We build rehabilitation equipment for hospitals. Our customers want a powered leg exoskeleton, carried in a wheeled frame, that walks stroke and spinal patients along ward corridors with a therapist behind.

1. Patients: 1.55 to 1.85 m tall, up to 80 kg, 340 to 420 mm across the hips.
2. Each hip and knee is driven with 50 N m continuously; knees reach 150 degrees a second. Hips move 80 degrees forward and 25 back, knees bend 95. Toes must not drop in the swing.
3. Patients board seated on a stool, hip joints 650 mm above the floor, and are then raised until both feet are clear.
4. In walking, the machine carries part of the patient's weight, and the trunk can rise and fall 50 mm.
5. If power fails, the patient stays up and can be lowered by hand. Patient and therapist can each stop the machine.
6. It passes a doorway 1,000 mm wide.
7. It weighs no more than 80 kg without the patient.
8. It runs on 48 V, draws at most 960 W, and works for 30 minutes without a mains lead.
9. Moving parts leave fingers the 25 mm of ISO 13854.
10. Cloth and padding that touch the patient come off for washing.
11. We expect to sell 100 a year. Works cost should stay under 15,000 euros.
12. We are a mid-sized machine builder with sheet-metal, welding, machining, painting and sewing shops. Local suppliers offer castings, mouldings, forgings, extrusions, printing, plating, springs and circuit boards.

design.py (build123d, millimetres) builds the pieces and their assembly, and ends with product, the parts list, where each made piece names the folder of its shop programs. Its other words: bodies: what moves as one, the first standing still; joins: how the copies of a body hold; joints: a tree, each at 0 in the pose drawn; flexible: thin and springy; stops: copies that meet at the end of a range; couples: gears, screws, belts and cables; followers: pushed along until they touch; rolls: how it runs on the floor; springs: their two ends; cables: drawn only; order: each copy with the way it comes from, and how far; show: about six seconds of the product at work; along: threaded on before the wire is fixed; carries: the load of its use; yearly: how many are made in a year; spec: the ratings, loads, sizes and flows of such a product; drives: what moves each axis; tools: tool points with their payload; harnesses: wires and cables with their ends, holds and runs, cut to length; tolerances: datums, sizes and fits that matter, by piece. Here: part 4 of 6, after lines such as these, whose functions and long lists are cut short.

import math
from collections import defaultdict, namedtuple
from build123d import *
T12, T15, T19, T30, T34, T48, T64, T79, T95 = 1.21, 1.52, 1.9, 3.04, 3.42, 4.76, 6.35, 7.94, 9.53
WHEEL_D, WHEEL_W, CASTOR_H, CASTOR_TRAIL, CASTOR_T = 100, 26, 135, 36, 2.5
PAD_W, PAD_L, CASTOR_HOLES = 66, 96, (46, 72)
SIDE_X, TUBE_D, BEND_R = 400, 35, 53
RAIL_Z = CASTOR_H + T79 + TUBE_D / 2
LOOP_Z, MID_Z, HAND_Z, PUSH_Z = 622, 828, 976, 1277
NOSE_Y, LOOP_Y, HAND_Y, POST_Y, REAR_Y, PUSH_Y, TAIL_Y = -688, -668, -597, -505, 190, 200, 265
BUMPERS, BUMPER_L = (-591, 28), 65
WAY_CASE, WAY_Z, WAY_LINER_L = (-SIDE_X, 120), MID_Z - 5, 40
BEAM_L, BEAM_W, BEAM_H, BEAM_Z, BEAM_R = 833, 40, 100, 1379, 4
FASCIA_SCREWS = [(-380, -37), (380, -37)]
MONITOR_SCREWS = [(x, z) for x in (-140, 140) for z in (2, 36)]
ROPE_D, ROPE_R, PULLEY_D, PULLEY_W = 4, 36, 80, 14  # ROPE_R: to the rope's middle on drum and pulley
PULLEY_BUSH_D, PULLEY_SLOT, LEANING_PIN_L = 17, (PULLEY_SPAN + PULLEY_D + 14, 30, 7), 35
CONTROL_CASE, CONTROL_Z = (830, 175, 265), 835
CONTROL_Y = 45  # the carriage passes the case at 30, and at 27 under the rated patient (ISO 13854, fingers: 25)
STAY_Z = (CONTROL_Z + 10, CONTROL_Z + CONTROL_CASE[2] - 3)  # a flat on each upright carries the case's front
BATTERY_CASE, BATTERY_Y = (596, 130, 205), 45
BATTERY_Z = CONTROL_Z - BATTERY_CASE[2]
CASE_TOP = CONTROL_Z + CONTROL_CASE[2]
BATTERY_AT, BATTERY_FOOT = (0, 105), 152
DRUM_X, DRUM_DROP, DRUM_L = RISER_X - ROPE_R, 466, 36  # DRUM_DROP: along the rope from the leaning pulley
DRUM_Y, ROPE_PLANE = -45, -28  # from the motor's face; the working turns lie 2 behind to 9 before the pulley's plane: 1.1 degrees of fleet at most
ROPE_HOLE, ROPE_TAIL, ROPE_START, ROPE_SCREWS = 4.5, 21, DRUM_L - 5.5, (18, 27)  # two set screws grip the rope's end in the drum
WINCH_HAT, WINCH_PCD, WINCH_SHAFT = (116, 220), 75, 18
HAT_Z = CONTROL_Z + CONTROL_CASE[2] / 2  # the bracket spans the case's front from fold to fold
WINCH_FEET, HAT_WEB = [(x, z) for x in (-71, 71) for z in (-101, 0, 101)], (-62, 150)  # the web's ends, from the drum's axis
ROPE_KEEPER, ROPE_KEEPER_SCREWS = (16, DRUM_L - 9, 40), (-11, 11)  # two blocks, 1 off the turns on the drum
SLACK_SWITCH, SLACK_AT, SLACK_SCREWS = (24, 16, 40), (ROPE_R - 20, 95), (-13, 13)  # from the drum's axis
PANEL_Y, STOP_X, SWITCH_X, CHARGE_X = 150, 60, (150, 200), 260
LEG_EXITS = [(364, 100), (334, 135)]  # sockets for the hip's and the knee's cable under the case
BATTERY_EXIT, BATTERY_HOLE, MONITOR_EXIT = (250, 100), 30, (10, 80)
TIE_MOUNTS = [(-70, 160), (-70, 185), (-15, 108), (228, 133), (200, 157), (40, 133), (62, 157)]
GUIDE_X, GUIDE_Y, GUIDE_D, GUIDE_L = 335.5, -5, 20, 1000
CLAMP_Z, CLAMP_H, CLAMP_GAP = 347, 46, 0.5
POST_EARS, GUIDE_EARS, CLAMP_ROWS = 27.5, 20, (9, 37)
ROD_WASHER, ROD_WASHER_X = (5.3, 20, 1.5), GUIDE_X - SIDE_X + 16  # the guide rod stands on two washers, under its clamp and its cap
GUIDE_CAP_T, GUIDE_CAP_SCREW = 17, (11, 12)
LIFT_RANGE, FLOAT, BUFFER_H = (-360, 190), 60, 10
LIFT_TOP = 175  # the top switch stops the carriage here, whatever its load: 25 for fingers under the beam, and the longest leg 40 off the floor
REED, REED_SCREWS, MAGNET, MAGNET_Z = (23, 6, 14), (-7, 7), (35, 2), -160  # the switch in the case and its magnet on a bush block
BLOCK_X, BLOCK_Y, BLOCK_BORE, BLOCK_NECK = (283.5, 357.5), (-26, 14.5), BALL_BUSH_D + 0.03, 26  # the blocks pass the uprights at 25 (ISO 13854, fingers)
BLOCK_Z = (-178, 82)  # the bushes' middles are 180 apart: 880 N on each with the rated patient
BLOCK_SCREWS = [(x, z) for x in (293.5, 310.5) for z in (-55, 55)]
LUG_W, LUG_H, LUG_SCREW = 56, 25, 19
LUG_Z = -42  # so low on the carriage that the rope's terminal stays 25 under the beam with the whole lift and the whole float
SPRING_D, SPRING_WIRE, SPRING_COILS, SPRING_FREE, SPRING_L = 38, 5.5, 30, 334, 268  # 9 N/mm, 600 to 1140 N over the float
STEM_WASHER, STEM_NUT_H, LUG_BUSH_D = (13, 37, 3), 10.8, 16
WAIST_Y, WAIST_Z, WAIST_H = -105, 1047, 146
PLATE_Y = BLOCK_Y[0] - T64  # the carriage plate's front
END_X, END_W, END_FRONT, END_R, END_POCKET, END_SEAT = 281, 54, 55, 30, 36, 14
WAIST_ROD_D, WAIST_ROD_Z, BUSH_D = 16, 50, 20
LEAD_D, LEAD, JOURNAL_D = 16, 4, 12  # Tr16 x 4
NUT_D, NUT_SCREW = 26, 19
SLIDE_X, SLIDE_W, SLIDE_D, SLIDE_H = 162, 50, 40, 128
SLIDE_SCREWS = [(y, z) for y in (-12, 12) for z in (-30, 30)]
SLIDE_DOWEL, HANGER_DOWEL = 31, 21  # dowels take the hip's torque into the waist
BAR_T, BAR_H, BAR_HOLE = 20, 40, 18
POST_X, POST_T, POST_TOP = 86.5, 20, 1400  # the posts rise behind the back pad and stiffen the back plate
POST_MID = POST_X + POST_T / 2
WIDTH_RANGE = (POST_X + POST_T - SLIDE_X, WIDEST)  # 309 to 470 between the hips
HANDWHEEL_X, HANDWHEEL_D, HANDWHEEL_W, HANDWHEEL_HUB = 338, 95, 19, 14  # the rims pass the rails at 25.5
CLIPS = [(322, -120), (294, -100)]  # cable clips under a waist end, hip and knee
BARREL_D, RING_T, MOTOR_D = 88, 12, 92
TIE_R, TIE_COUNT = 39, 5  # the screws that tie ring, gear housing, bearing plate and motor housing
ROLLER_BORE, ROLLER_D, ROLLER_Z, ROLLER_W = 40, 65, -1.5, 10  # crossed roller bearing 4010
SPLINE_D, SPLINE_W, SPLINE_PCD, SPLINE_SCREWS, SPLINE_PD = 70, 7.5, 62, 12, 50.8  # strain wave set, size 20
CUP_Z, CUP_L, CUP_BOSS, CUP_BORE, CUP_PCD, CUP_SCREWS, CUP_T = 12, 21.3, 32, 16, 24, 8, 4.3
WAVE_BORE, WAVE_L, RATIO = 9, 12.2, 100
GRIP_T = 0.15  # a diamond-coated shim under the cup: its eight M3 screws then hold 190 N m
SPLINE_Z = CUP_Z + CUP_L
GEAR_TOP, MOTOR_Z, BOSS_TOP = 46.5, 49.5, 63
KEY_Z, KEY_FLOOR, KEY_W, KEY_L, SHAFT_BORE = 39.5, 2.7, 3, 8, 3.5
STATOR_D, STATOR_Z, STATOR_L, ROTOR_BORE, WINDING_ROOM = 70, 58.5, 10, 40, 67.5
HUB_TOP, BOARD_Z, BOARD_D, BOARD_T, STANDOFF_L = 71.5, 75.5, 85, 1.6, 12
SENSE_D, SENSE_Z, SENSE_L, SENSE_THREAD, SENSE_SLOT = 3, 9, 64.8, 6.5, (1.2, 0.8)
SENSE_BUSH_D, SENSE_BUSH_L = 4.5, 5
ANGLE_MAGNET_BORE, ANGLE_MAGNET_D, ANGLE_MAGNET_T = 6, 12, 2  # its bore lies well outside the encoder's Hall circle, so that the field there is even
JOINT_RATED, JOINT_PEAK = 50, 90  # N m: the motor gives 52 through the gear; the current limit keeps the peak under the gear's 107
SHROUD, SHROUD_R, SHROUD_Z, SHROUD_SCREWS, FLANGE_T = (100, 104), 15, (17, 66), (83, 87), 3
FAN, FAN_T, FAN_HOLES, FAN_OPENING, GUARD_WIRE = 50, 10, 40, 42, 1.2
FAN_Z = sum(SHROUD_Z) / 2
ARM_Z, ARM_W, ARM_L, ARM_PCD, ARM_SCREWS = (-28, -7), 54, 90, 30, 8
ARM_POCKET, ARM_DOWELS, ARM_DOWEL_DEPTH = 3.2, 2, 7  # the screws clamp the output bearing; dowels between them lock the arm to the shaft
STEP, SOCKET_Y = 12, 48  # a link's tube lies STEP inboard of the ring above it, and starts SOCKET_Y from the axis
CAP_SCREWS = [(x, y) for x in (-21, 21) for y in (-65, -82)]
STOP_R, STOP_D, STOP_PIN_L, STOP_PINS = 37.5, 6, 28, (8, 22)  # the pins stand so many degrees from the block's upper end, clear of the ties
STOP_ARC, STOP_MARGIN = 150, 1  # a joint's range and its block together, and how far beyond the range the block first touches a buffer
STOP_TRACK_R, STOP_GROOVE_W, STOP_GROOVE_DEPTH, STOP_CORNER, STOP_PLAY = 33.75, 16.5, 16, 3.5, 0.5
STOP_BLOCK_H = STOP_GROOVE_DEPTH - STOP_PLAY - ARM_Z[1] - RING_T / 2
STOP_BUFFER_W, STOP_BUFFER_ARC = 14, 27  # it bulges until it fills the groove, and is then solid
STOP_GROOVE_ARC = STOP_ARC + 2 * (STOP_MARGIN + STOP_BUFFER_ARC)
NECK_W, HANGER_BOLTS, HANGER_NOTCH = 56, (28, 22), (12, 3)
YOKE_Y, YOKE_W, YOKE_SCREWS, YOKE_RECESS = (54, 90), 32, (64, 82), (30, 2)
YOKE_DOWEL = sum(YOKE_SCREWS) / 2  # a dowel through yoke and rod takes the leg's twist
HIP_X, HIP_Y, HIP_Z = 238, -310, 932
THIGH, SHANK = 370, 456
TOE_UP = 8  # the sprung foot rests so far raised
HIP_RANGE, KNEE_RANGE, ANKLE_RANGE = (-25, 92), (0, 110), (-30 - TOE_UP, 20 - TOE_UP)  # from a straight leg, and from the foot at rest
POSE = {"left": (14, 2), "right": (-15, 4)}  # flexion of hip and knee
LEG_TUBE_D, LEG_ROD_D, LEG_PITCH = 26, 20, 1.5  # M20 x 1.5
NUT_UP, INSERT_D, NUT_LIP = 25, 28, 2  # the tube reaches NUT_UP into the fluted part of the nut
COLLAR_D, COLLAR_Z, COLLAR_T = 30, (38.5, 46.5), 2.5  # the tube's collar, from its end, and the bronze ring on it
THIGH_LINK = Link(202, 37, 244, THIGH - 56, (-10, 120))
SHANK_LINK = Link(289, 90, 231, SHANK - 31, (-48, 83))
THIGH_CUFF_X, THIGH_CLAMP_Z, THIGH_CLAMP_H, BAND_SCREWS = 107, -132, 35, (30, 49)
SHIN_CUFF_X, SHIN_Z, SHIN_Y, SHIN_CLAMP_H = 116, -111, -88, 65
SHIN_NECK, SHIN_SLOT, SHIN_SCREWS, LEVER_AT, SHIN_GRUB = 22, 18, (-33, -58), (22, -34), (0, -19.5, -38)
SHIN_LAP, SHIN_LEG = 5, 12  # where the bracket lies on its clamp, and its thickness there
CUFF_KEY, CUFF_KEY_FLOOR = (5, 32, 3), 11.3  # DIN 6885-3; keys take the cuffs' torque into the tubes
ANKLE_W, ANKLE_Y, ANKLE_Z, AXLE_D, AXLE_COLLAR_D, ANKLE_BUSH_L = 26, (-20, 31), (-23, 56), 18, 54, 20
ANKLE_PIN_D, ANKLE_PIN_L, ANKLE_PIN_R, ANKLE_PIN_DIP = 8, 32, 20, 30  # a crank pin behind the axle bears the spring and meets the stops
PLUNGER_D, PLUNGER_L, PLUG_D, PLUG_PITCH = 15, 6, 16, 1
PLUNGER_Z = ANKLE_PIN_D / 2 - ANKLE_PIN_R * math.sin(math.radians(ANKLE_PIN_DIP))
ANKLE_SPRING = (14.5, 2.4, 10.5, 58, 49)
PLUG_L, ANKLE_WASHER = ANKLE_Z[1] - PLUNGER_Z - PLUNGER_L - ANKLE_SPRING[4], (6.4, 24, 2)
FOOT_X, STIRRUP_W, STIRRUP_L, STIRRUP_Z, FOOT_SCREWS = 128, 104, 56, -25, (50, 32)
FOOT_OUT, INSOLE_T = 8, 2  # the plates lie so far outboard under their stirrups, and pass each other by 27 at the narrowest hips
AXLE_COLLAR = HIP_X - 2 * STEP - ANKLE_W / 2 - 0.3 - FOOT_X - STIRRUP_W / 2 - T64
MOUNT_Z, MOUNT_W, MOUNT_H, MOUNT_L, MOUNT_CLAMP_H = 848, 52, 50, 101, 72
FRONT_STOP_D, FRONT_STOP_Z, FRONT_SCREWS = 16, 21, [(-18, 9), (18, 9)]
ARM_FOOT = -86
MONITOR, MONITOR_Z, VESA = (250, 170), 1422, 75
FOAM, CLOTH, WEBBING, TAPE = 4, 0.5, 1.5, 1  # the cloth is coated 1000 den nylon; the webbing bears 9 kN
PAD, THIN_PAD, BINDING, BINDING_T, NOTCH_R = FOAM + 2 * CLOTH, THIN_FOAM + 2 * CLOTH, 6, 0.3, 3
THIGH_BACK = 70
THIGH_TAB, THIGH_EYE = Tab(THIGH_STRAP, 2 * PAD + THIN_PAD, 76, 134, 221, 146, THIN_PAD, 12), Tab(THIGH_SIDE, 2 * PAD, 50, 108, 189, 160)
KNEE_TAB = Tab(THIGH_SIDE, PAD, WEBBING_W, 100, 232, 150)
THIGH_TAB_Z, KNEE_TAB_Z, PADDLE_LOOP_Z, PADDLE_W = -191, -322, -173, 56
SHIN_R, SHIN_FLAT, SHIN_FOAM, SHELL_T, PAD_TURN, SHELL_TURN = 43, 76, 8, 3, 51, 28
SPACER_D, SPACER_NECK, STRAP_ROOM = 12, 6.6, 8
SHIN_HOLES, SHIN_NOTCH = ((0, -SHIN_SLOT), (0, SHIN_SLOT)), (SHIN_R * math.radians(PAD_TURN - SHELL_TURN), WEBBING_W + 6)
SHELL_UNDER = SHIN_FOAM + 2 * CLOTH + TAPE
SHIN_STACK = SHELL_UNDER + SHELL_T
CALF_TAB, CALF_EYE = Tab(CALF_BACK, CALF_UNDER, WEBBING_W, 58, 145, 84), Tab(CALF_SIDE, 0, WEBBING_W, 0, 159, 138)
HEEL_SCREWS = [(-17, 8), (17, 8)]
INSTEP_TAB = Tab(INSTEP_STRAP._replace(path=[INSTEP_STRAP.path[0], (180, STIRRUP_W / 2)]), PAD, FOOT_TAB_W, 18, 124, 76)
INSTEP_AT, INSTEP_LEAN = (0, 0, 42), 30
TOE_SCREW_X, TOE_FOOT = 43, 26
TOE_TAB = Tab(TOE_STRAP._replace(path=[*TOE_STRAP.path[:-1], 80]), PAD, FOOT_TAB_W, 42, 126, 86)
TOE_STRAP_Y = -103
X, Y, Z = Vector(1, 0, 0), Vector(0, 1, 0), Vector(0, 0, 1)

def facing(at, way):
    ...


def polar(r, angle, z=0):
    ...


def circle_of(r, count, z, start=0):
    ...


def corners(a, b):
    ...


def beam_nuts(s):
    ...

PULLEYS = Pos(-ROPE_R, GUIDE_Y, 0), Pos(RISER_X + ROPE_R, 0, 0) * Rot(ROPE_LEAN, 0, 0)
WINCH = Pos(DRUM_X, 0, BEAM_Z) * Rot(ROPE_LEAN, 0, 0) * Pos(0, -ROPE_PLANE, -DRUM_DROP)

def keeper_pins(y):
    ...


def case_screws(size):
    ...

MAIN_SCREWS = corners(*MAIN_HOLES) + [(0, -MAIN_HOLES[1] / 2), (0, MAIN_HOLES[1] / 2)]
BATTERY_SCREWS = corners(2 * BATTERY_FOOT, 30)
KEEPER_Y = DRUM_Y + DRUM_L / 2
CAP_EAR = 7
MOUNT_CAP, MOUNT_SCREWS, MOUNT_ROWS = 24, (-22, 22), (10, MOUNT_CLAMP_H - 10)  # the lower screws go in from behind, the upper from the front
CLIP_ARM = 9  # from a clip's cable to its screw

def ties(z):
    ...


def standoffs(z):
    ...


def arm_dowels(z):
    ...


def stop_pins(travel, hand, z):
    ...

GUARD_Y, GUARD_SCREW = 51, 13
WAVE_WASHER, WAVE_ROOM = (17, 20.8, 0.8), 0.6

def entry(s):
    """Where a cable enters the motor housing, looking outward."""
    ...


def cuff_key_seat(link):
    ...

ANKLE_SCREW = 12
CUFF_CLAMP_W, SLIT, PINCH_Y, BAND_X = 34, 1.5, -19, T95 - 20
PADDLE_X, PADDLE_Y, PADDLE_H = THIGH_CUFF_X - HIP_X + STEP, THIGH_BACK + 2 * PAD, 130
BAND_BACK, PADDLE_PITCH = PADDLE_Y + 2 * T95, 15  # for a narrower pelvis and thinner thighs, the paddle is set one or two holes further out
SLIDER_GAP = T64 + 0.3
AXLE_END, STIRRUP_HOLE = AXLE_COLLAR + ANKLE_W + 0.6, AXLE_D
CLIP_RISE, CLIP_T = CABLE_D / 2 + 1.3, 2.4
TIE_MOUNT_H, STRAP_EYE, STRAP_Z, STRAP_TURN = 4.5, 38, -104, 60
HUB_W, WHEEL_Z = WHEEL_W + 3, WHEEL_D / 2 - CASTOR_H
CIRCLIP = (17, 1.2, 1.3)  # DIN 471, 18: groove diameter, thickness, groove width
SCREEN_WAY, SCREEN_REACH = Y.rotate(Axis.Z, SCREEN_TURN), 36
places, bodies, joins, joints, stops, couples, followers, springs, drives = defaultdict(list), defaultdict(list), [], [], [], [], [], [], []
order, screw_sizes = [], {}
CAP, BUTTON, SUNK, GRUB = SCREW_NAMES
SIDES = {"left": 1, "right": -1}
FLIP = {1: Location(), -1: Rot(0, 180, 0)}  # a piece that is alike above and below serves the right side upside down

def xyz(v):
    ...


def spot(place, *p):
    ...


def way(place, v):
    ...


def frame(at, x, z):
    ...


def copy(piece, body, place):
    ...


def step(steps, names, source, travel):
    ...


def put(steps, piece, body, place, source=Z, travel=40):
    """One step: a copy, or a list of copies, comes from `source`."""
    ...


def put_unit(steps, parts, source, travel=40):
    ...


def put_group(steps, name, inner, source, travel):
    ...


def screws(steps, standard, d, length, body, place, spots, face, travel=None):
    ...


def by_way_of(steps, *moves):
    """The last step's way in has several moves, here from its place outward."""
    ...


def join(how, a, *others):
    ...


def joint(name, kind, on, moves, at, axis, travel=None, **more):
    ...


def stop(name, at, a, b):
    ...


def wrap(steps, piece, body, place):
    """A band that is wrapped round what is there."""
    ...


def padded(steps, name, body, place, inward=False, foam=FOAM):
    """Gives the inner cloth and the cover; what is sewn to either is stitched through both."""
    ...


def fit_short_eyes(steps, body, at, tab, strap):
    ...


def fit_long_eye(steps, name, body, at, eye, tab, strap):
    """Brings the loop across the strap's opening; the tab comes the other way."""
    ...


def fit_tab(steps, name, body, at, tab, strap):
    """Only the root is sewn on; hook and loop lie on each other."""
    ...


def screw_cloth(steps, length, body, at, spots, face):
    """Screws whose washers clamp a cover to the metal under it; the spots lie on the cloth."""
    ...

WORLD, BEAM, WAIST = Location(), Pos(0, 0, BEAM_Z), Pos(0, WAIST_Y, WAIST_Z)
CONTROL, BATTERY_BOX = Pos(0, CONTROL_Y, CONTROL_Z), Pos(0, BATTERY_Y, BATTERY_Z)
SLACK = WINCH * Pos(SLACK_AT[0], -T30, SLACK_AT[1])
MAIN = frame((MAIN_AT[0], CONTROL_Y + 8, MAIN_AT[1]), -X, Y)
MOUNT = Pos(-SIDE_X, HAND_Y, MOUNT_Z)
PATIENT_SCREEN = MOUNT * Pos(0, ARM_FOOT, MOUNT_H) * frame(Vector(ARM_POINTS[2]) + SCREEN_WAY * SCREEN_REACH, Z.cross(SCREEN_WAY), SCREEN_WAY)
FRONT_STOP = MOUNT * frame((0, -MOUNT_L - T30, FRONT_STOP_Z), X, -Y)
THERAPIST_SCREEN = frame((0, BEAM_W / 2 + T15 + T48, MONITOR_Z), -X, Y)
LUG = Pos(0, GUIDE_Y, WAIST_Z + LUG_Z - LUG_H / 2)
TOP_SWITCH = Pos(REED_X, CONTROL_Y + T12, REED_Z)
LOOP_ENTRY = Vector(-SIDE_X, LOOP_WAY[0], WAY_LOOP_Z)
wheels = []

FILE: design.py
def weld_frame():
    """TIG welded in a jig, and painted afterwards."""
    uprights, posts = [], []
    for side, s in SIDES.items():
        steps, x = [], s * SIDE_X
        rail = put(steps, "Low rail", "frame", frame((x, 0, RAIL_Z), X, Y))
        for end, e in ((NOSE_Y, -1), (TAIL_Y, 1)):
            under = put(steps, "Castor pad", "frame", Pos(x, end - e * PAD_L / 2, CASTOR_H), -Z)
            join("weld", under, rail)
            join("weld", put(steps, "Rail end", "frame", frame((x, end, RAIL_Z), X * -e, Y * e), Y * e), rail, under)
        uprights.append(put(steps, f"{side.title()} upright", "frame", Pos(x, 0, RAIL_Z)))
        posts.append(put(steps, "Rear post", "frame", Pos(x, REAR_Y, RAIL_Z)))
        join("weld", rail, uprights[-1], posts[-1])
        loop = put(steps, f"{side.title()} loop", "frame", frame((x, 0, MID_Z), Y, X), (Z - Y).normalized())
        join("weld", loop, uprights[-1], rail)
        join("weld", put(steps, "Handrail", "frame", frame((x, 0, HAND_Z), Y, X), (Z - Y).normalized()), uprights[-1], loop)
        put_group(order, f"{side} side frame", steps, X * s, 60)
    join("weld", put(order, "Top beam", "frame", BEAM), *uprights)
    join("weld", put(order, "Push handle", "frame", Pos(0, 0, PUSH_Z), Y), *uprights)
    stays = put(order, "Case stay", "frame", [frame((s * SIDE_X, (TUBE_D / 2 + CONTROL_Y) / 2, sum(STAY_Z) / 2), Y, X) for s in SIDES.values()], Y)
    for pair in zip(stays, uprights):
        join("weld", *pair)
    steps = []
    upper = put(steps, "Control case", "frame", CONTROL)
    lower = put(steps, "Battery case", "frame", BATTERY_BOX, -Z)
    join("weld", lower, upper)
    for shell, at, size in ((upper, CONTROL, CONTROL_CASE), (lower, BATTERY_BOX, BATTERY_CASE)):
        join("press", shell, *put(steps, "Clinch nut M4", "frame", [at * facing((x, size[1] - T12, z), -Y) for x, z in case_screws(size)], -Y, 20))
    put_group(order, "cases", steps, Y, 260)
    join("weld", upper, *stays, *posts)


def fit_castors():
    for side, s in SIDES.items():
        front, rear = Pos(s * SIDE_X, NOSE_Y + PAD_L / 2, CASTOR_H), Pos(s * SIDE_X, TAIL_Y - PAD_L / 2, CASTOR_H)
        axles = front * facing((0, 0, WHEEL_Z), X), rear * facing((0, CASTOR_TRAIL, WHEEL_Z), X)
        fork = f"{side} castor fork"
        _, a = put_unit(order, [("Front castor bracket", "frame", front), ("Front wheel", f"{side} front wheel", axles[0])], -Z)
        _, _, b = put_unit(order, [("Rear castor plate", "frame", rear), ("Rear castor fork", fork, rear), ("Rear wheel", f"{side} rear wheel", axles[1])], -Z)
        for place in (front, rear):
            for e in (1, -1):
                screws(order, BUTTON, 6, 10, "frame", place, [(x, y, -CASTOR_T) for x, y in corners(*CASTOR_HOLES) if x * e > 0], -Z)
                by_way_of(order, Z * -12, X * e * 40)
        for y in BUMPERS:
            join("glue", wrap(order, "Rail bumper", "frame", facing((s * SIDE_X, y, RAIL_Z), Y)), f"Low rail-{1 + (s < 0)}")
        joint(f"{side} swivel", "hinge", "frame", fork, rear.position, Z)
        for name, on, axle, tyre in ((f"{side} front wheel", "frame", axles[0], a), (f"{side} rear wheel", fork, axles[1], b)):
            joint(name, "hinge", on, name, axle.position, X)
            wheels.append([name, tyre])


def fit_pulley(name, at, bushes, pin, start):
    axle, steps = BEAM * at * frame((0, 0, 0), X, Y), []
    axis = way(axle, Z)
    pulley = put(steps, "Pulley", name, axle)
    outer, inner = put_unit(steps, [("Pulley bearing outer ring", name, axle * Pos(0, 0, -5)), ("Pulley bearing inner ring", "frame", axle * Pos(0, 0, -5))], axis)
    join("press", outer, pulley)
    put_group(order, name, steps, -Z, 100)
    for bush, s in zip(bushes, (1, -1)):
        join("glue", put(order, bush, "frame", frame(axle.position, X, axis * s), axis * s), "Top beam-1")  # retaining compound
    join("press", put(order, pin, "frame", axle * Pos(0, 0, start), axis, 60), inner)
    joint(name, "hinge", "frame", name, axle.position, axis)


def fit_hoist():
    fit_pulley("pulley", PULLEYS[0], ("Pulley bush", "Short pulley bush"), "Pulley pin", -BEAM_W / 2 - GUIDE_Y)
    fit_pulley("leaning pulley", PULLEYS[1], ["Slanted pulley bush"] * 2, "Short pulley pin", -LEANING_PIN_L / 2)
    join("press", "Top beam-1", *put(order, "Keeper pin", "frame", [BEAM * facing(at, Y) for at in keeper_pins(-BEAM_W / 2)], Y, 60))
    steps, hub, feet, back = [], WINCH * frame((0, DRUM_Y, 0), X, Y), Pos(DRUM_X, CONTROL_Y + T12, HAT_Z), way(WINCH, Y)
    bracket = put(steps, "Winch bracket", "frame", WINCH)
    join("press", bracket, *put(steps, "Clinch nut M5", "frame", [feet * facing((x, T30, z), Y) for x, z in WINCH_FEET], Y))
    motor, shaft = put_unit(steps, [("Winch motor", "frame", WINCH), ("Winch shaft", "drum", WINCH)], back, 60)
    screws(steps, BUTTON, 6, 12, "frame", WINCH, [(x, -T30, z) for x, z, _ in circle_of(WINCH_PCD / 2, 4, 0, 45)], -Y)
    put(steps, "Drum key", "drum", hub * frame((5.5, 0, DRUM_L / 2), Z, X), X, 12)
    put(steps, "Rope drum", "drum", hub, -back, 50)
    join("snap", put(steps, "Drum circlip", "drum", hub * Pos(0, 0, -CIRCLIP[1]), -back, 20), shaft)
    screws(steps, GRUB, 6, 16, "drum", hub, [(-r, 0, ROPE_START - 17) for r in ROPE_SCREWS], -Z)
    for s in (1, -1):
        wall = WINCH * Pos(s * WINCH_HAT[0] / 2, KEEPER_Y, 0)
        put(steps, "Rope keeper", "frame", wall * Pos(-s * (T30 + ROPE_KEEPER[0] / 2), 0, 0) * FLIP[s], way(WINCH, -Z), 100)
        screws(steps, BUTTON, 5, 16, "frame", wall, [(0, 0, z) for z in ROPE_KEEPER_SCREWS], X * s)
    put(steps, "Slack switch", "frame", SLACK, -back, 60)
    screws(steps, BUTTON, 4, 10, "frame", SLACK, [(0, T30, z) for z in SLACK_SCREWS], Y)
    put_group(order, "winch", steps, Y, 240)
    screws(order, BUTTON, 5, 8, "frame", feet, [(x, -T12, z) for x, z in WINCH_FEET], -Y)
    joint("drum", "hinge", "frame", "drum", hub.position, back)
    turns = round(math.degrees(1 / ROPE_R), 4)
    couples.append({"follows": "drum", "drive": "lift", "ratio": turns, "cable": True})
    drives.append({"joint": "lift", "by": [motor, shaft], "rated": 1360, "peak": 2000, "speed": 30, "brake": True})
    for name in put(order, "Clinch standoff", "frame", [MAIN * Pos(x, y, -8) for x, y in MAIN_SCREWS], -Y):
        join("press", name, "Control case-1")
    put(order, "Top switch", "frame", TOP_SWITCH, Y)
    screws(order, BUTTON, 3, 6, "frame", TOP_SWITCH, [(x, -T12, 0) for x in REED_SCREWS], -Y)


def fit_fascias():
    for piece, s in (("Front fascia", -1), ("Rear fascia", 1)):
        join("crimp", "Top beam-1", *put(order, "Rivet nut", "frame", [BEAM * facing(at, Y * s) for at in beam_nuts(s)], Y * s))
        put(order, piece, "frame", BEAM * Rot(0, 0, 90 + 90 * s) * Pos(0, -BEAM_W / 2, 0), Y * s)
        screws(order, BUTTON, 4, 10, "frame", BEAM, [(x, s * (BEAM_W / 2 + T15), z) for x, z in FASCIA_SCREWS], Y * s)


def clamp_on(cap, place, ears, held, clamp):
    join("clamp", held, clamp, put(order, cap, "frame", place, way(place, X)))
    screws(order, CAP, 5, 16, "frame", place, [(CAP_EAR, y, z) for y in (-ears, ears) for z in CLAMP_ROWS], X)


def fit_guide(side):
    """The rod drops through beam and bushes onto the washer under its clamp. Gives the upper buffer."""
    s, steps = SIDES[side], []
    at, foot, under = Pos(0, 0, CLAMP_Z + CLAMP_H / 2) * FLIP[s] * Pos(SIDE_X, 0, -CLAMP_H / 2), Pos(s * GUIDE_X, GUIDE_Y, CLAMP_Z), facing((s * (SIDE_X + ROD_WASHER_X), GUIDE_Y, CLAMP_Z), -Z)
    clamp = put(steps, "Rod clamp", "frame", at)
    join("press", put(steps, "Clamp dowel", "frame", at * facing((4 - TUBE_D / 2, 0, CLAMP_H / 2), -X), X * s), clamp)
    put(steps, "Rod washer", "frame", under, -Z)
    screws(steps, CAP, 5, 10, "frame", under, [(0, 0, ROD_WASHER[2])], Z)
    put_group(order, f"{side} rod clamp", steps, X * -s, 40)
    clamp_on("Upright cap", at, POST_EARS, f"{side.title()} upright-1", clamp)
    join("glue", put(order, "Rod buffer", "frame", foot * Pos(0, 0, CLAMP_H)), clamp)
    buffer = put(order, "Rod buffer", "frame", Pos(s * GUIDE_X, GUIDE_Y, BEAM_Z - BEAM_H / 2 - BUFFER_H), -Z)
    join("glue", buffer, "Top beam-1")
    guide = put(order, "Guide rod", "frame", foot, Z, BEAM_Z + BEAM_H - CLAMP_Z)
    cap = at * Pos(GUIDE_X - SIDE_X, GUIDE_Y, 0) * Rot(0, 0, 180)
    clamp_on("Guide cap", cap, GUIDE_EARS, guide, clamp)
    under = facing((*spot(cap, *GUIDE_CAP_SCREW, 0)[:2], CLAMP_Z), -Z)
    put(order, "Rod washer", "frame", under, -Z)
    screws(order, CAP, 5, 10, "frame", under, [(0, 0, ROD_WASHER[2])], Z)
    return buffer


def fit_float(steps, lug):
    """The rope holds the carriage by a spring. The nuts draw it up to length, and set where the weight relief begins."""
    stem, under = [], lambda depth: LUG * Pos(0, 0, -depth)
    holder = put(stem, "Spring holder", "holder", LUG)
    terminal = put(stem, "Rope terminal", "holder", LUG * Pos(0, 0, LUG_H))
    put_group(steps, "holder", stem, Z, 400)
    buffer = put(steps, "Float buffer", "holder", under(FLOAT + BUFFER_H), -Z, 320)
    join("press", buffer, holder)
    put(steps, "Spring guide", "holder", under(SPRING_L), -Z, 310)
    spring = put(steps, "Lift spring", "carriage", under(SPRING_L), -Z, 380)
    put(steps, "Stem washer", "holder", under(SPRING_L + STEM_WASHER[2]), -Z, 110)
    for k in (1, 2):
        put(steps, "Stem nut", "holder", under(SPRING_L + STEM_WASHER[2] + k * STEM_NUT_H), -Z, 100)
    joint("float", "slide", "carriage", "holder", LUG.position, Z, (0, FLOAT))
    stop("float", 0, terminal, lug)
    stop("float", FLOAT, buffer, lug)
    springs.append({"copy": spring, "from": ["carriage", spot(LUG, 0, 0, 0)], "to": ["holder", spot(LUG, 0, 0, -SPRING_L)]})


def clip_frame(s, k):
    """Under a waist end: the hip cable's clip (0) and the knee cable's (1) have their screws toward each other."""
    (x, y), arm = CLIPS[k], X * s * (1 - 2 * k)
    return frame(Vector(s * x, y, WAIST_Z - WAIST_H / 2) - arm * CLIP_ARM, arm, -Z)


def fit_carriage():
    steps, rods = [], []
    lead_screw = put(steps, "Lead screw", "width screw", WAIST * frame((0, 0, 0), Y, X))
    for z in (-WAIST_ROD_Z, WAIST_ROD_Z):
        rods.append(copy("Waist rod", "carriage", WAIST * facing((-WAIST_ROD_L / 2, 0, z), X)))
    posts = [put(steps, "Back post", "carriage", WAIST * Pos(s * POST_MID - POST_T / 2, 0, 0), X * s, 290) for s in SIDES.values()]
    step(steps, rods, X, 720)
    for side, s in SIDES.items():
        body, half, inner = f"{side} slide", WAIST * FLIP[s], []
        at = half * Pos(SLIDE_X, 0, 0)
        slide = put(inner, "Waist slide", body, at)
        for bush in put(inner, "Slide bush", body, [at * facing((0, 0, z), X) for z in (-WAIST_ROD_Z, WAIST_ROD_Z)], X * s, 60):
            join("press", bush, slide)
        nut = put(inner, f"{side.title()} lead nut", body, at * frame((0, 0, 0), Y, X), X * -s)
        screws(inner, CAP, 5, 16, body, at, [(-6, 0, z) for z in (-NUT_SCREW, NUT_SCREW)], -X)
        join("press", slide, *put(inner, "Waist dowel", body, [at * facing((SLIDE_W - 9, 0, z), X) for z in (-SLIDE_DOWEL, SLIDE_DOWEL)], X * s))
        arm = put(inner, "Waist arm", body, at * Pos(SLIDE_W, 0, 0), X * s)
        screws(inner, CAP, 6, 25, body, at, [(SLIDE_W + BAR_T - 7, y, z) for y, z in SLIDE_SCREWS], X)
        put_group(steps, body, inner, X * s, 220)
        spacer = put(steps, "Width stop", "carriage", WAIST * facing((s * (END_X + END_POCKET), 0, WAIST_ROD_Z), X * -s), X * s, 90)
        join("glue", spacer, rods[1])  # retaining compound
        inner, seat = [], half * facing((END_X, 0, 0), X)
        end = put(inner, "Waist end", "carriage", half * Pos(END_X, 0, 0))
        rings = put_unit(inner, [("Screw bearing outer ring", "carriage", seat), ("Screw bearing inner ring", "width screw", seat)], X * -s)
        join("press", rings[0], end)
        join("press", rings[1], lead_screw)
        clips = [clip_frame(s, k) for k in range(len(CLIPS))]
        put(inner, "Cable clip", "carriage", clips, -Z)
        screws(inner, BUTTON, 4, 8, "carriage", WORLD, [spot(clip, 0, 0, CLIP_T) for clip in clips], -Z)
        put_group(steps, f"{side} waist end", inner, X * s, 90)
        joint(f"{side} width", "slide", "carriage", body, at.position, X * s, WIDTH_RANGE)
        stop(f"{side} width", WIDTH_RANGE[0], slide, posts[s < 0])
        stop(f"{side} width", WIDTH_RANGE[1], arm, spacer)
        couples.append({"follows": f"{side} width", "drive": "width screw", "ratio": -LEAD / 360, "between": [nut, lead_screw], "unit": True, **({"left": True} if s < 0 else {})})
    for rod in rods:
        join("glue", rod, "Waist end-1")  # retaining compound
    joint("width screw", "hinge", "carriage", "width screw", WAIST.position, X, [-mm * 360 / LEAD for mm in WIDTH_RANGE[::-1]])
    for s in SIDES.values():
        wheel = WAIST * frame((s * HANDWHEEL_X, 0, 0), Y * s, X * s)
        put(steps, "Handwheel", "width screw", wheel, X * s)
        screws(steps, GRUB, 6, 12, "width screw", wheel, [(0, 17, HANDWHEEL_HUB / 2)], Y, 60)
    level = Pos(0, 0, WAIST_Z)
    inner = []
    put(inner, "Carriage plate", "carriage", level * frame((0, BLOCK_Y[0], 0), X, -Y))
    lug = put(inner, "Spring lug", "carriage", LUG, Y)
    screws(inner, BUTTON, 8, 20, "carriage", level, [(s * LUG_SCREW, PLATE_Y, LUG_Z) for s in (-1, 1)], -Y)
    join("press", put(inner, "Lug bush", "carriage", LUG), lug)
    fit_float(inner, lug)
    put_group(steps, "carriage plate", inner, Y, 40)
    screws(steps, BUTTON, 6, 16, "carriage", level, [(x, BLOCK_Y[0], z) for x, z in corners(2 * POST_MID, 2 * WAIST_ROD_Z)], Y)
    for side, s in SIDES.items():
        inner, at = [], level * Pos(s * GUIDE_X, GUIDE_Y, 0)
        housing = put(inner, f"{side.title()} bush block", "carriage", at)
        for e, z in zip((-1, 1), BLOCK_Z):
            bush = put(inner, "Ball bush", "carriage", at * facing((0, 0, z), Z * -e), Z * e, 100)
            join("glue", bush, housing)  # retaining compound
        put_group(steps, f"{side} bush block", inner, Y, 40)
        screws(steps, CAP, 6, 50, "carriage", level, [(s * x, BLOCK_Y[1] - 8, z) for x, z in BLOCK_SCREWS], Y)
    join("glue", put(steps, "Top magnet", "carriage", level * facing((GUIDE_X, BLOCK_Y[1], MAGNET_Z), Y), Y), "Left bush block-1")
    put_group(order, "carriage", steps, -Y, 760)
    buffers = [fit_guide(side) for side in SIDES]
    joint("lift", "slide", "frame", "carriage", (0, GUIDE_Y, WAIST_Z), Z, LIFT_RANGE)
    # The winch's limit switches let the holder go from the lowest lift to the highest plus the float. The top switch senses the carriage itself;
    # the range is given up to the buffers, 15 behind it
    stop("lift", LIFT_RANGE[1], bush, buffers[-1])

def build_drive(name, ring_piece, fixed, moving, at, swung):
    """One joint drive, its ring at `at` and its output at `swung`. Gives its steps, the output arm, the stop block, and the buffers for extension and flexion."""
    steps, out, rotor = [], way(at, Z), f"{name} rotor"
    up = lambda z: at * Pos(0, 0, z)
    carrier = put(steps, ring_piece, fixed, at)
    travel, sense = (HIP_RANGE, -1) if "hip" in name else (KNEE_RANGE, 1)
    kind, hand = name.split()[1].title(), sense * round(out.X)
    pins = put(steps, "Stop pin", fixed, [at * Pos(p) for p in stop_pins(travel, hand, RING_T / 2 - STOP_PIN_L)], -out)
    join("press", carrier, *pins, put(steps, "Dowel", fixed, at * Pos(0, -TIE_R, -1), out), put(steps, "Output seal", fixed, up(-RING_T / 2), -out))
    put_unit(steps, [("Output bearing outer ring", fixed, up(ROLLER_Z)), ("Output bearing inner ring", moving, up(ROLLER_Z))], out)
    put(steps, "Output shaft", moving, swung, out)
    put(steps, "Gear housing", fixed, at, out)
    put(steps, "Friction shim", moving, swung * Pos(0, 0, CUP_Z - GRIP_T), out)
    _, cup = put_unit(steps, [("Circular spline", fixed, up(SPLINE_Z)), ("Flexspline", moving, swung * Pos(0, 0, SPLINE_Z))], out, 50)
    screws(steps, CAP, 3, 14, fixed, at, circle_of(SPLINE_PCD / 2, SPLINE_SCREWS, SPLINE_Z + SPLINE_W), Z)
    put(steps, "Cup washer", moving, swung * Pos(0, 0, CUP_Z + CUP_T), out)
    screws(steps, CAP, 3, 12, moving, swung, circle_of(CUP_PCD / 2, CUP_SCREWS, CUP_Z + CUP_T + T19), Z, 50)
    motor = []
    spindle = put(motor, "Motor shaft", rotor, at)
    bearing = lambda z: put_unit(motor, [("Motor bearing outer ring", fixed, up(z)), ("Motor bearing inner ring", rotor, up(z))], out)
    outer, inner = bearing(GEAR_TOP)
    put(motor, "Bearing spacer", rotor, at, out)
    join("glue", outer, put(motor, "Bearing plate", fixed, at, out))  # retaining compound
    put(motor, "Wave washer", fixed, up(BOSS_TOP - 5 - WAVE_ROOM), out)
    join("press", spindle, inner, bearing(BOSS_TOP - 5)[1])
    join("press", put(motor, "Sense bush", rotor, up(HUB_TOP - SENSE_BUSH_L), out), spindle)
    put(motor, "Shim ring", rotor, up(BOSS_TOP), out)
    hub = put(motor, "Rotor hub", rotor, at, out)
    join("press", hub, spindle)
    motor[-1:] = []
    bell = [{"put": [hub]}]
    magnets = put(bell, "Rotor", rotor, up(STATOR_Z - 2), -out)
    join("glue", hub, magnets, put(bell, "Pole ring", rotor, up(HUB_TOP), out))
    put_group(motor, rotor, bell, out, 30)
    put(motor, "Motor key", rotor, at * frame((0, KEY_FLOOR, KEY_Z), Z, Y), way(at, Y), 50)
    wave = put(motor, "Wave generator", rotor, up(SPLINE_Z), -out)
    put(motor, "Shaft clip", rotor, up(SPLINE_Z - 0.9), way(at, -X), 60)
    put(motor, "O-ring", fixed, up(GEAR_TOP - 0.4), -out)
    put_group(steps, f"{name} input", motor, out, 40)
    can = []
    housing = put(can, "Motor housing", fixed, at)
    stator = put(can, "Stator", fixed, up(STATOR_Z), out, 50)
    join("glue", stator, housing)
    put_group(steps, f"{name} stator", can, out, 40)
    screws(steps, CAP, 4, 60, fixed, at, ties(5 - RING_T / 2), -Z)
    feeler, tip = [], up(SENSE_Z + SENSE_L - ANGLE_MAGNET_T)
    rod = put(feeler, "Sense rod", moving, up(SENSE_Z))
    join("glue", put(feeler, "Magnet hub", moving, tip, out), rod, put(feeler, "Angle magnet", moving, tip, out))  # epoxy, all three flush on a flat plate
    put_group(steps, f"{name} sense rod", feeler, out, 90)
    put(steps, "Joint board", fixed, up(BOARD_Z), out)
    put(steps, "Standoff", fixed, [at * Pos(p) for p in standoffs(BOARD_Z + BOARD_T)], out)
    put(steps, "Shroud", fixed, at, out, 90)
    screws(steps, BUTTON, 4, 10, fixed, at, [(x, y, SHROUD_Z[0] - FLANGE_T) for x, y in corners(*SHROUD_SCREWS)], -Z)
    fan = at * frame((0, SHROUD[1] / 2, FAN_Z), X, Y)
    put(steps, "Fan", fixed, fan, way(at, Y))
    put(steps, "Fan guard", fixed, fan * Pos(0, 0, FAN_T), way(at, Y))
    screws(steps, BUTTON, 3, 16, fixed, fan, [(x, y, FAN_T + GUARD_WIRE) for x, y in corners(FAN_HOLES, FAN_HOLES)], Z)
    for piece, e in (("Housing grommet", out.X), ("Fan grommet", -out.X)):
        join("snap", put(steps, piece, fixed, at * entry(round(e)), way(at * entry(round(e)), Z), 20), housing)
    put(steps, "Seal sleeve", moving, at, -out)
    lug = put(steps, f"{kind} stop block", fixed, up(-(RING_T + STOP_BLOCK_H) / 2) * FLIP[hand], -out)
    join("glue", lug, *pins)  # medium-strength retaining compound
    lever = []
    arm = put(lever, "Output arm", moving, swung)
    join("press", arm, *put(lever, "Dowel", moving, [swung * Pos(p) for p in arm_dowels(ARM_Z[1] - ARM_POCKET - ARM_DOWEL_DEPTH + 1)], out))
    ends = [swung * Rot(0, 0, e * (STOP_GROOVE_ARC - STOP_BUFFER_ARC) / 2) * Pos(0, 0, ARM_Z[1] - STOP_GROOVE_DEPTH) for e in (hand, -hand)]
    buffers = put(lever, "Stop buffer", moving, ends, out)
    join("glue", arm, *buffers)  # polyurethane adhesive, on the groove's end face only
    put_group(steps, f"{name} arm", lever, -out, 40)
    # The end faces of arm, seal sleeve, bearing ring and shaft shoulder are degreased, and the screws tightened crosswise to 4.5 N m
    screws(steps, CAP, 4, 20, moving, swung, circle_of(ARM_PCD / 2, ARM_SCREWS, ARM_Z[0] + 6, 22.5), -Z)
    joint(rotor, "hinge", fixed, rotor, at.position, X * sense)
    couples.append({"follows": rotor, "drive": name, "ratio": -RATIO, "between": [wave, cup], "unit": True})
    drives.append({"joint": name, "by": [stator, magnets], "rated": JOINT_RATED, "peak": JOINT_PEAK, "speed": 210, "brake": False})
    return steps, arm, lug, buffers


def build_link(name, link, at, upper, lower):
    """A telescopic link that hangs from the joint axis at `at`. Gives its steps, tube, slipper and nut."""
    steps, inner, along, kind, turning = [], [], way(at, Z), name.split()[1].title(), f"{name} nut"
    end = at * Pos(0, 0, -SOCKET_Y - link.tube)
    rod = put(steps, f"{kind} rod", lower, at * Pos(0, 0, -link.rod_end))
    nut = put(inner, "Length nut", turning, end * Pos(0, 0, NUT_UP))
    insert = put(inner, "Nut insert", turning, end * Pos(0, 0, NUT_UP), along, 60)
    join("press", insert, nut)
    put_group(steps, turning, inner, along, 240)
    tube = put(steps, f"{kind} tube", upper, end, along, 200)
    slipper = put(steps, "Rod slipper", lower, at * Pos(0, 0, link.rod - link.rod_end), along, 170)
    join("press", slipper, rod)
    put(steps, "Thrust collar", upper, end * Pos(0, 0, COLLAR_Z[1]), along, link.tube)
    put(steps, f"{kind} sleeve", turning, end * Pos(0, 0, NUT_UP), along, link.tube)
    seat = end * cuff_key_seat(link).location
    put(steps, "Cuff key", upper, seat, way(seat, Z), 20)
    joint(f"{name} length", "slide", upper, lower, at.position, -along, link.travel, after={"lift": LIFT_TOP})
    joint(turning, "hinge", upper, turning, at.position, along, [mm * 360 / LEG_PITCH for mm in link.travel], after={"lift": LIFT_TOP})
    couples.append({"follows": f"{name} length", "drive": turning, "ratio": LEG_PITCH / 360, "between": [rod, insert]})
    stop(f"{name} length", link.travel[1], slipper, tube)
    return steps, tube, slipper, nut


def clamp_tube(steps, drive, body, tube, arm, past_shroud):
    place = drive * frame((0, -ARM_L, -STEP), Z, Y)
    join("clamp", tube, arm, put(steps, "Tube cap", body, place, way(drive, Z), 8))
    by_way_of(steps, way(drive, Z * 8), way(drive, Y * -past_shroud), way(drive, Z * 110))
    screws(steps, CAP, 5, 20, body, drive, [(x, y, CAP_EAR - STEP) for x, y in CAP_SCREWS], Z)


def leg_frames(side):
    """Hip, knee and ankle, each on its axis in the middle plane, with z up the link below it."""
    hip, knee = POSE[side]
    thigh = Pos(0, HIP_Y, HIP_Z) * Rot(-hip, 0, 0)
    shank = thigh * Pos(0, 0, -THIGH) * Rot(knee, 0, 0)
    return thigh, shank, shank * Pos(0, 0, -SHANK)


def drive_frames(side):
    s = SIDES[side]
    return frame((s * HIP_X, HIP_Y, HIP_Z), Y * s, X * s), leg_frames(side)[0] * frame((s * (HIP_X - STEP), 0, -THIGH), Y * s, X * s)


def build_foot(side, ankle):
    s, body, steps = SIDES[side], f"{side} foot", []
    at, up, link = ankle * Pos(s * FOOT_X, 0, 0) * Rot(-TOE_UP, 0, 0), way(ankle, Z), ankle * Pos(s * (HIP_X - 2 * STEP), 0, 0)
    stirrup = put(steps, "Stirrup", body, at * Rot(0, 0, 90 - 90 * s))
    pivot = ankle * frame((s * (FOOT_X + STIRRUP_W / 2 + T64), 0, 0), Y * s, X * s) * Rot(0, 0, s * (90 - ANKLE_PIN_DIP))
    axle = put(steps, "Ankle axle", body, pivot, X * s)
    join("weld", axle, stirrup)  # TIG
    pin = put(steps, "Ankle pin", body, pivot * Pos(0, -ANKLE_PIN_R, AXLE_COLLAR - 12), X * s, 50)
    join("press", pin, axle)
    tread = at * Pos(s * FOOT_OUT, 0, STIRRUP_Z - T64)
    plate = put(steps, "Foot plate", body, tread, way(at, -Z))
    screws(steps, SUNK, 4, 8, body, tread, [(x, y, -T34) for x, y in corners(*FOOT_SCREWS)], -Z)
    join("glue", put(steps, "Sole", body, tread, way(at, -Z)), plate)
    fillers = [put(steps, piece, body, tread, way(at, Z)) for piece in ("Heel filler", "Fore filler")]
    join("glue", plate, *fillers)
    inner, holder = [], f"{side} ankle"
    housing = put(inner, f"{side.title()} ankle block", holder, link)
    join("press", put(inner, "Ankle bush", holder, link * facing((-ANKLE_BUSH_L / 2, 0, 0), X), X * -s), housing)
    put_group(steps, holder, inner, X * s, 40)
    put(steps, "Ankle washer", body, pivot * Pos(0, 0, AXLE_END), X * s)
    screws(steps, BUTTON, 6, 12, body, pivot, [(0, 0, AXLE_END + ANKLE_WASHER[2])], Z)
    plunger = put(steps, "Ankle plunger", f"{side} plunger", link * Pos(0, ANKLE_PIN_R, PLUNGER_Z), up, 80)
    seat = link * Pos(0, ANKLE_PIN_R, PLUNGER_Z + PLUNGER_L)
    springs.append({"copy": put(steps, "Ankle spring", holder, seat, up, 60), "from": [f"{side} plunger", spot(seat, 0, 0, 0)], "to": [holder, spot(seat, 0, 0, ANKLE_SPRING[4])]})
    put(steps, "Spring plug", holder, seat * Pos(0, 0, ANKLE_SPRING[4]), up, 20)
    _, heel = padded(steps, "Heel cup", body, at)
    instep, toe, halves = at * Pos(INSTEP_AT) * Rot(90 + INSTEP_LEAN, 0, 0), tread * Pos(0, TOE_STRAP_Y, PAD) * Rot(90, 0, 0), defaultdict(list)
    for e in (s, -s):
        screw_cloth(steps, 8, body, at, [(e * (STIRRUP_W / 2 - CLOTH), y, z) for y, z in HEEL_SCREWS], X * -e)
        under, over = padded(steps, "Instep strap", body, instep * FLIP[e])
        join("sew", under, heel)
        halves["Instep"].append(over)
        halves["Toe"].append(padded(steps, "Toe strap", body, toe * FLIP[e])[1])
        screw_cloth(steps, 6, body, tread, [(e * TOE_SCREW_X, TOE_STRAP_Y, CLOTH)], Z)
    join("glue", wrap(steps, f"{side.title()} insole", body, tread), stirrup, *fillers)
    for name, place, tab in (("Instep", instep, INSTEP_TAB), ("Toe", toe, TOE_TAB)):
        fit_short_eyes(steps, body, place * FLIP[s], tab, halves[name][1])
        fit_tab(steps, name, body, place * FLIP[s], tab, halves[name][0])
    joint(f"{side} ankle", "hinge", holder, body, link.position, -X, ANKLE_RANGE, holds_by=[plunger, pin], after={"lift": LIFT_TOP})
    joint(f"{side} plunger", "slide", holder, f"{side} plunger", seat.position, up, (0, round(polar(ANKLE_PIN_R, -ANKLE_PIN_DIP - ANKLE_RANGE[0])[1] + ANKLE_PIN_D / 2 - PLUNGER_Z, 1)))
    followers.append({"joint": f"{side} plunger", "between": [plunger, pin], "toward": -1})
    for angle in ANKLE_RANGE:
        stop(f"{side} ankle", angle, pin, housing)
    return steps


def fit_shin_cuff(steps, side, shank):
    s, body, inner, forward = SIDES[side], f"{side} shank", [], way(shank, -Y)
    at = shank * Pos(0, 0, SHIN_Z) * FLIP[s]
    tube, middle = at * Pos(HIP_X - 2 * STEP, 0, 0), at * Pos(SHIN_CUFF_X, SHIN_Y, 0)
    shin = middle * Pos(0, SHIN_STACK + STRAP_ROOM, 0)
    shell = put(inner, "Shin shell", body, shin)
    under, strap = padded(inner, "Calf strap", body, shin)
    join("glue", under, shell)
    fit_long_eye(inner, "Calf", body, shin, CALF_EYE, CALF_TAB, strap)
    fit_tab(inner, "Calf", body, shin * FLIP[-1], CALF_TAB, strap)
    join("sew", wrap(inner, "Calf field", body, shin * FLIP[-1]), strap)
    put(inner, "Cuff spacer", body, [middle * facing((x, 0, z), -Y) for x, z in SHIN_HOLES], forward)
    put(inner, "Shin bracket", body, tube, forward, 90)
    put(inner, "Shin slider", body, middle * frame((0, -SLIDER_GAP, 0), X, -Y), forward)
    put(inner, "Washer M4", body, [shin * facing((x, -SHELL_UNDER, z), Y) for x, z in SHIN_HOLES], -forward)
    screws(inner, BUTTON, 4, 25, body, shin, [(x, 0.8 - SHELL_UNDER, z) for x, z in SHIN_HOLES], Y)
    put(inner, "Thumb screw", body, middle * facing((0, -T64, 0), -Y), forward)
    tapes = put(inner, "Hook tape", body, [shin * frame((0, -SHELL_UNDER, z), X, Y) for z in (-55, 55)], -forward, 20)
    join("glue", shell, *tapes)
    join("sew", padded(inner, "Shin pad", body, shin, inward=True, foam=SHIN_FOAM)[1], *tapes)
    steps += [{"group": f"{side} shin cuff", "steps": inner}, {"put": [f"@{side} shin cuff"], "from": xyz(forward), "travel": 180}]
    screws(steps, BUTTON, 6, 25, body, tube, [(SHIN_LAP + SHIN_LEG, y, 0) for y in SHIN_SCREWS], X)


def fit_thigh_wrap(side, thigh, paddle):
    s, body, steps = SIDES[side], f"{side} thigh", []
    middle = thigh * Pos(s * THIGH_CUFF_X, 0, 0)
    at = middle * Rot(0, 0, 90 - 90 * s)
    inside, outside = padded(steps, "Thigh wrap", body, at)
    under, strap = padded(steps, "Thigh strap", body, at)
    join("sew", under, outside)
    level = middle * Pos(0, 0, THIGH_TAB_Z)
    under, guard = padded(steps, "Thigh guard", body, level * FLIP[-s])
    join("sew", strap, under, wrap(steps, f"{side.title()} thigh field", body, middle))
    fit_long_eye(steps, "Thigh", body, level * FLIP[s], THIGH_EYE, THIGH_TAB, strap)
    fit_tab(steps, "Thigh", body, level * FLIP[-s], THIGH_TAB, guard)
    link = put(steps, "Link strap", body, middle * frame((0, THIGH_BACK, -270), X, -Y), way(thigh, -Z), 80)
    under, over = padded(steps, "Knee strap", body, at)
    join("sew", link, inside, under)
    level = middle * Pos(0, 0, KNEE_TAB_Z) * FLIP[s]
    fit_short_eyes(steps, body, level, KNEE_TAB, over)
    fit_tab(steps, "Knee", body, level, KNEE_TAB, over)
    join("sew", wrap(steps, "Knee field", body, level), over)
    put_group(order, f"{side} thigh wrap", steps, way(thigh, -Y), 420)
    join("glue", strap, paddle)  # it clings to hook tape that is stuck on the paddle
    join("sew", wrap(order, "Paddle loop", body, middle * Pos(0, 0, PADDLE_LOOP_Z)), strap)


def fit_leg(side):
    s, (thigh, shank, ankle), (hip, knee) = SIDES[side], leg_frames(side), drive_frames(side)
    upper, lower = thigh * Pos(s * (HIP_X - STEP), 0, 0), shank * Pos(s * (HIP_X - 2 * STEP), 0, 0)
    flexion, bend = POSE[side]
    hip_out, knee_out = hip * Rot(0, 0, -s * flexion), knee * Rot(0, 0, s * bend)
    leg, hip_arm, hip_block, hip_buffers = build_drive(f"{side} hip", "Hip hanger", f"{side} slide", f"{side} thigh", hip, hip_out)
    dowels = [hip * facing((x, WAIST_Z - HIP_Z, 9 - RING_T / 2), -Z) for x in (-HANGER_DOWEL, HANGER_DOWEL)]
    join("press", f"Hip hanger-{1 + (s < 0)}", *put(leg, "Waist dowel", f"{side} slide", dowels, X * -s))
    put(leg, "Hip guard", f"{side} slide", hip * frame((0, GUARD_Y, -RING_T / 2), X, -Z), X * -s)
    screws(leg, CAP, 4, 25, f"{side} slide", hip, [(x, GUARD_Y, -22) for x in (-GUARD_SCREW, GUARD_SCREW)], -Z)
    steps, tube, slipper, _ = build_link(f"{side} thigh", THIGH_LINK, upper, f"{side} thigh", f"{side} knee")
    stop(f"{side} thigh length", THIGH_LINK.travel[0], slipper, hip_arm)
    at = upper * Pos(0, 0, THIGH_CLAMP_Z) * FLIP[s]
    join("clamp", put(steps, "Thigh clamp", f"{side} thigh", at, way(thigh, Z), 120), tube)
    screws(steps, CAP, 5, 25, f"{side} thigh", at, [(CUFF_CLAMP_W / 2 - 7, PINCH_Y, 0)], X)
    put_group(leg, f"{side} thigh link", steps, way(thigh, -Z), 60)
    clamp_tube(leg, hip_out, f"{side} thigh", tube, hip_arm, 16)
    put(leg, "Thigh band", f"{side} thigh", at, X * -s)
    screws(leg, SUNK, 6, 20, f"{side} thigh", at, [(BAND_X - T95, y, 0) for y in BAND_SCREWS], -X)
    paddle = put(leg, "Thigh paddle", f"{side} thigh", at * frame((PADDLE_X, PADDLE_Y, 0), X, Y), way(thigh, -Y))
    screws(leg, BUTTON, 5, 16, f"{side} thigh", at, [(PADDLE_X + e * PADDLE_PITCH, BAND_BACK, 0) for e in (-1, 1)], Y)
    join("tie", wrap(leg, "Cable strap", f"{side} thigh", upper * Pos(0, 0, STRAP_Z) * FLIP[s] * Rot(0, 0, STRAP_TURN)), tube)
    join("tie", wrap(leg, "Tube strap", f"{side} thigh", upper * Pos(0, 0, -174)), tube)
    shin, knee_arm, knee_block, knee_buffers = build_drive(f"{side} knee", "Knee yoke", f"{side} knee", f"{side} shank", knee, knee_out)
    steps, tube, _, nut = build_link(f"{side} shank", SHANK_LINK, lower, f"{side} shank", f"{side} ankle")
    stop(f"{side} shank length", SHANK_LINK.travel[0], f"{side.title()} ankle block-1", nut)
    at = lower * Pos(0, 0, SHIN_Z)
    join("clamp", put(steps, f"{side.title()} shin clamp", f"{side} shank", at, way(shank, Z), 130), tube)
    put(steps, "Clamp lever", f"{side} shank", at * frame((s * 11, *LEVER_AT), Y * s, X * s), X * s)
    screws(steps, GRUB, 4, 5, f"{side} shank", at, [(0, -CUFF_KEY_FLOOR - CUFF_KEY[2] - 5, SHIN_GRUB[2])], -Y)
    put_group(shin, f"{side} shank link", steps, way(shank, -Z), 60)
    clamp_tube(shin, knee_out, f"{side} shank", tube, knee_arm, 8)
    join("tie", wrap(shin, "Tube strap", f"{side} shank", lower * Pos(0, 0, -186)), tube)
    fit_shin_cuff(shin, side, shank)
    put_group(shin, f"{side} foot", build_foot(side, ankle), way(shank, -Z), 160)
    screws(shin, BUTTON, 6, 20, f"{side} ankle", lower, [(0, -14, ANKLE_SCREW - SHANK_LINK.rod_end)], -Y)
    put_group(leg, f"{side} lower leg", shin, way(thigh, -Z), 60)
    recess = knee * Pos(0, 0, YOKE_RECESS[1] - YOKE_W / 2)
    join("press", put(leg, "Yoke dowel", f"{side} knee", recess * Pos(0, YOKE_DOWEL, 0), X * -s), f"Knee yoke-{1 + (s < 0)}")
    screws(leg, BUTTON, 6, 20, f"{side} knee", recess, [(0, y, 0) for y in YOKE_SCREWS], -Z)
    put_group(order, f"{side} leg", leg, -Y, 760)
    by_way_of(order, X * s * 9, Y * -760)
    bolts = [(x, WAIST_Z - HIP_Z + y) for x, y in corners(*HANGER_BOLTS)]
    screws(order, CAP, 6, 30, f"{side} slide", hip, [(x, y, 8 - BAR_T - RING_T / 2) for x, y in bolts], -Z)
    put(order, "Dome nut", f"{side} slide", [hip * Pos(x, y, RING_T / 2) for x, y in bolts], X * s, 20)
    joint(f"{side} hip", "hinge", f"{side} slide", f"{side} thigh", hip.position, -X, [a - flexion for a in HIP_RANGE])
    joint(f"{side} knee", "hinge", f"{side} knee", f"{side} shank", knee.position, X, [a - bend for a in KNEE_RANGE])
    # The controller brakes each joint to rest at the ends of its range, short of the buffers; beyond them the joint's board cuts the motor's current.
    # The controller also keeps the foot off the battery case while the thigh is back.
    for k, past in enumerate((-STOP_MARGIN, STOP_MARGIN)):
        stop(f"{side} hip", HIP_RANGE[k] + past - flexion, hip_buffers[k], hip_block)
        stop(f"{side} knee", KNEE_RANGE[k] + past - bend, knee_buffers[k], knee_block)
    return paddle


def fit_electrics():
    put(order, "Main board", "frame", MAIN, Y, 220)
    screws(order, BUTTON, 3, 6, "frame", MAIN, [(x, y, BOARD_T) for x, y in MAIN_SCREWS], Z)
    put(order, "Stop button", "frame", Pos(STOP_X, PANEL_Y, CASE_TOP))
    put(order, "Stop contacts", "frame", Pos(STOP_X, PANEL_Y, CASE_TOP - T12), -Z, 30)
    for piece, x in zip(("Main switch", "Lift switch"), SWITCH_X):
        join("snap", put(order, piece, "frame", Pos(x, PANEL_Y, CASE_TOP)), "Control case-1")
    put(order, "Charge socket", "frame", Pos(CHARGE_X, PANEL_Y, CASE_TOP))
    put(order, "Panel nut", "frame", Pos(CHARGE_X, PANEL_Y, CASE_TOP - T12), -Z, 20)
    outlets = [facing((s * x, y, CONTROL_Z), -Z) for s in SIDES.values() for x, y in LEG_EXITS]
    put(order, "Leg socket", "frame", outlets, -Z)
    put(order, "Panel nut", "frame", [at * Pos(0, 0, -T12) for at in outlets], Z, 20)
    join("snap", put(order, "Screen grommet", "frame", Pos(*MONITOR_EXIT, CASE_TOP)), "Control case-1")
    join("snap", put(order, "Loop grommet", "frame", facing(LOOP_ENTRY, Y), Y), "Right loop-1")
    join("snap", put(order, "Battery grommet", "frame", Pos(*BATTERY_EXIT, CONTROL_Z), Z, 20), "Battery case-1")
    join("press", put(order, "Cable liner", "frame", facing((-SIDE_X, TUBE_D / 2, WAY_Z), Y), Y, 60), "Right upright-1")
    join("snap", put(order, "Loop grommet", "frame", facing((*WAY_CASE, CONTROL_Z), -Z), -Z), "Control case-1")
    join("glue", "Control case-1", *put(order, "Tie mount", "frame", [Pos(x, y, CONTROL_Z + T12) for x, y in TIE_MOUNTS], Z, 20))
    at = Pos(*BATTERY_AT, BATTERY_Z + T12)
    put(order, "Battery", "frame", at)
    by_way_of(order, Z * 25, Y * 180)
    steps = []
    strap = put(steps, "Battery strap", "frame", at)
    join("press", strap, *put(steps, "Clinch nut M4", "frame", [at * Pos(x, y, T19) for x, y in BATTERY_SCREWS]))
    put_group(order, "battery strap", steps, Z, 30)
    by_way_of(order, Z * 30, Y * 180)
    screws(order, BUTTON, 4, 6, "frame", at, [(x, y, -T12) for x, y in BATTERY_SCREWS], -Z)
    join("clamp", "Handrail-2", put(order, "Screen block", "frame", MOUNT, -Y, 120), put(order, "Screen block cap", "frame", MOUNT, Y))
    for e, z in zip((1, -1), MOUNT_ROWS):
        screws(order, CAP, 4, 25, "frame", MOUNT, [(x, e * (MOUNT_CAP - 7), z) for x in MOUNT_SCREWS], Y * e)
    steps, plate = [], MOUNT * front(0, -MOUNT_L, 0)
    put(steps, "Stop plate", "frame", plate)
    put(steps, "Front stop", "frame", FRONT_STOP, -Y)
    put(steps, "Panel nut", "frame", FRONT_STOP * Pos(0, 0, -T30), Y)
    put_group(order, "front stop", steps, -Y, 40)
    screws(order, SUNK, 4, 12, "frame", plate, [(x, z, T30) for x, z in FRONT_SCREWS], Z)
    put(order, "Screen arm", "frame", MOUNT * Pos(0, ARM_FOOT, MOUNT_H))
    put(order, "Patient screen", "frame", PATIENT_SCREEN, SCREEN_WAY)
    steps = []
    put(steps, "Therapist screen", "frame", THERAPIST_SCREEN)
    put(steps, "Monitor plate", "frame", THERAPIST_SCREEN * FLIP[-1], -Y)
    screws(steps, SUNK, 4, 12, "frame", THERAPIST_SCREEN, [(x, y, -T48) for x, y in corners(VESA, VESA)], -Z)
    put_group(order, "monitor", steps, Y, 60)
    screws(order, BUTTON, 4, 16, "frame", BEAM, [(x, BEAM_W / 2 + T15 + T48, z) for x, z in MONITOR_SCREWS], Y)
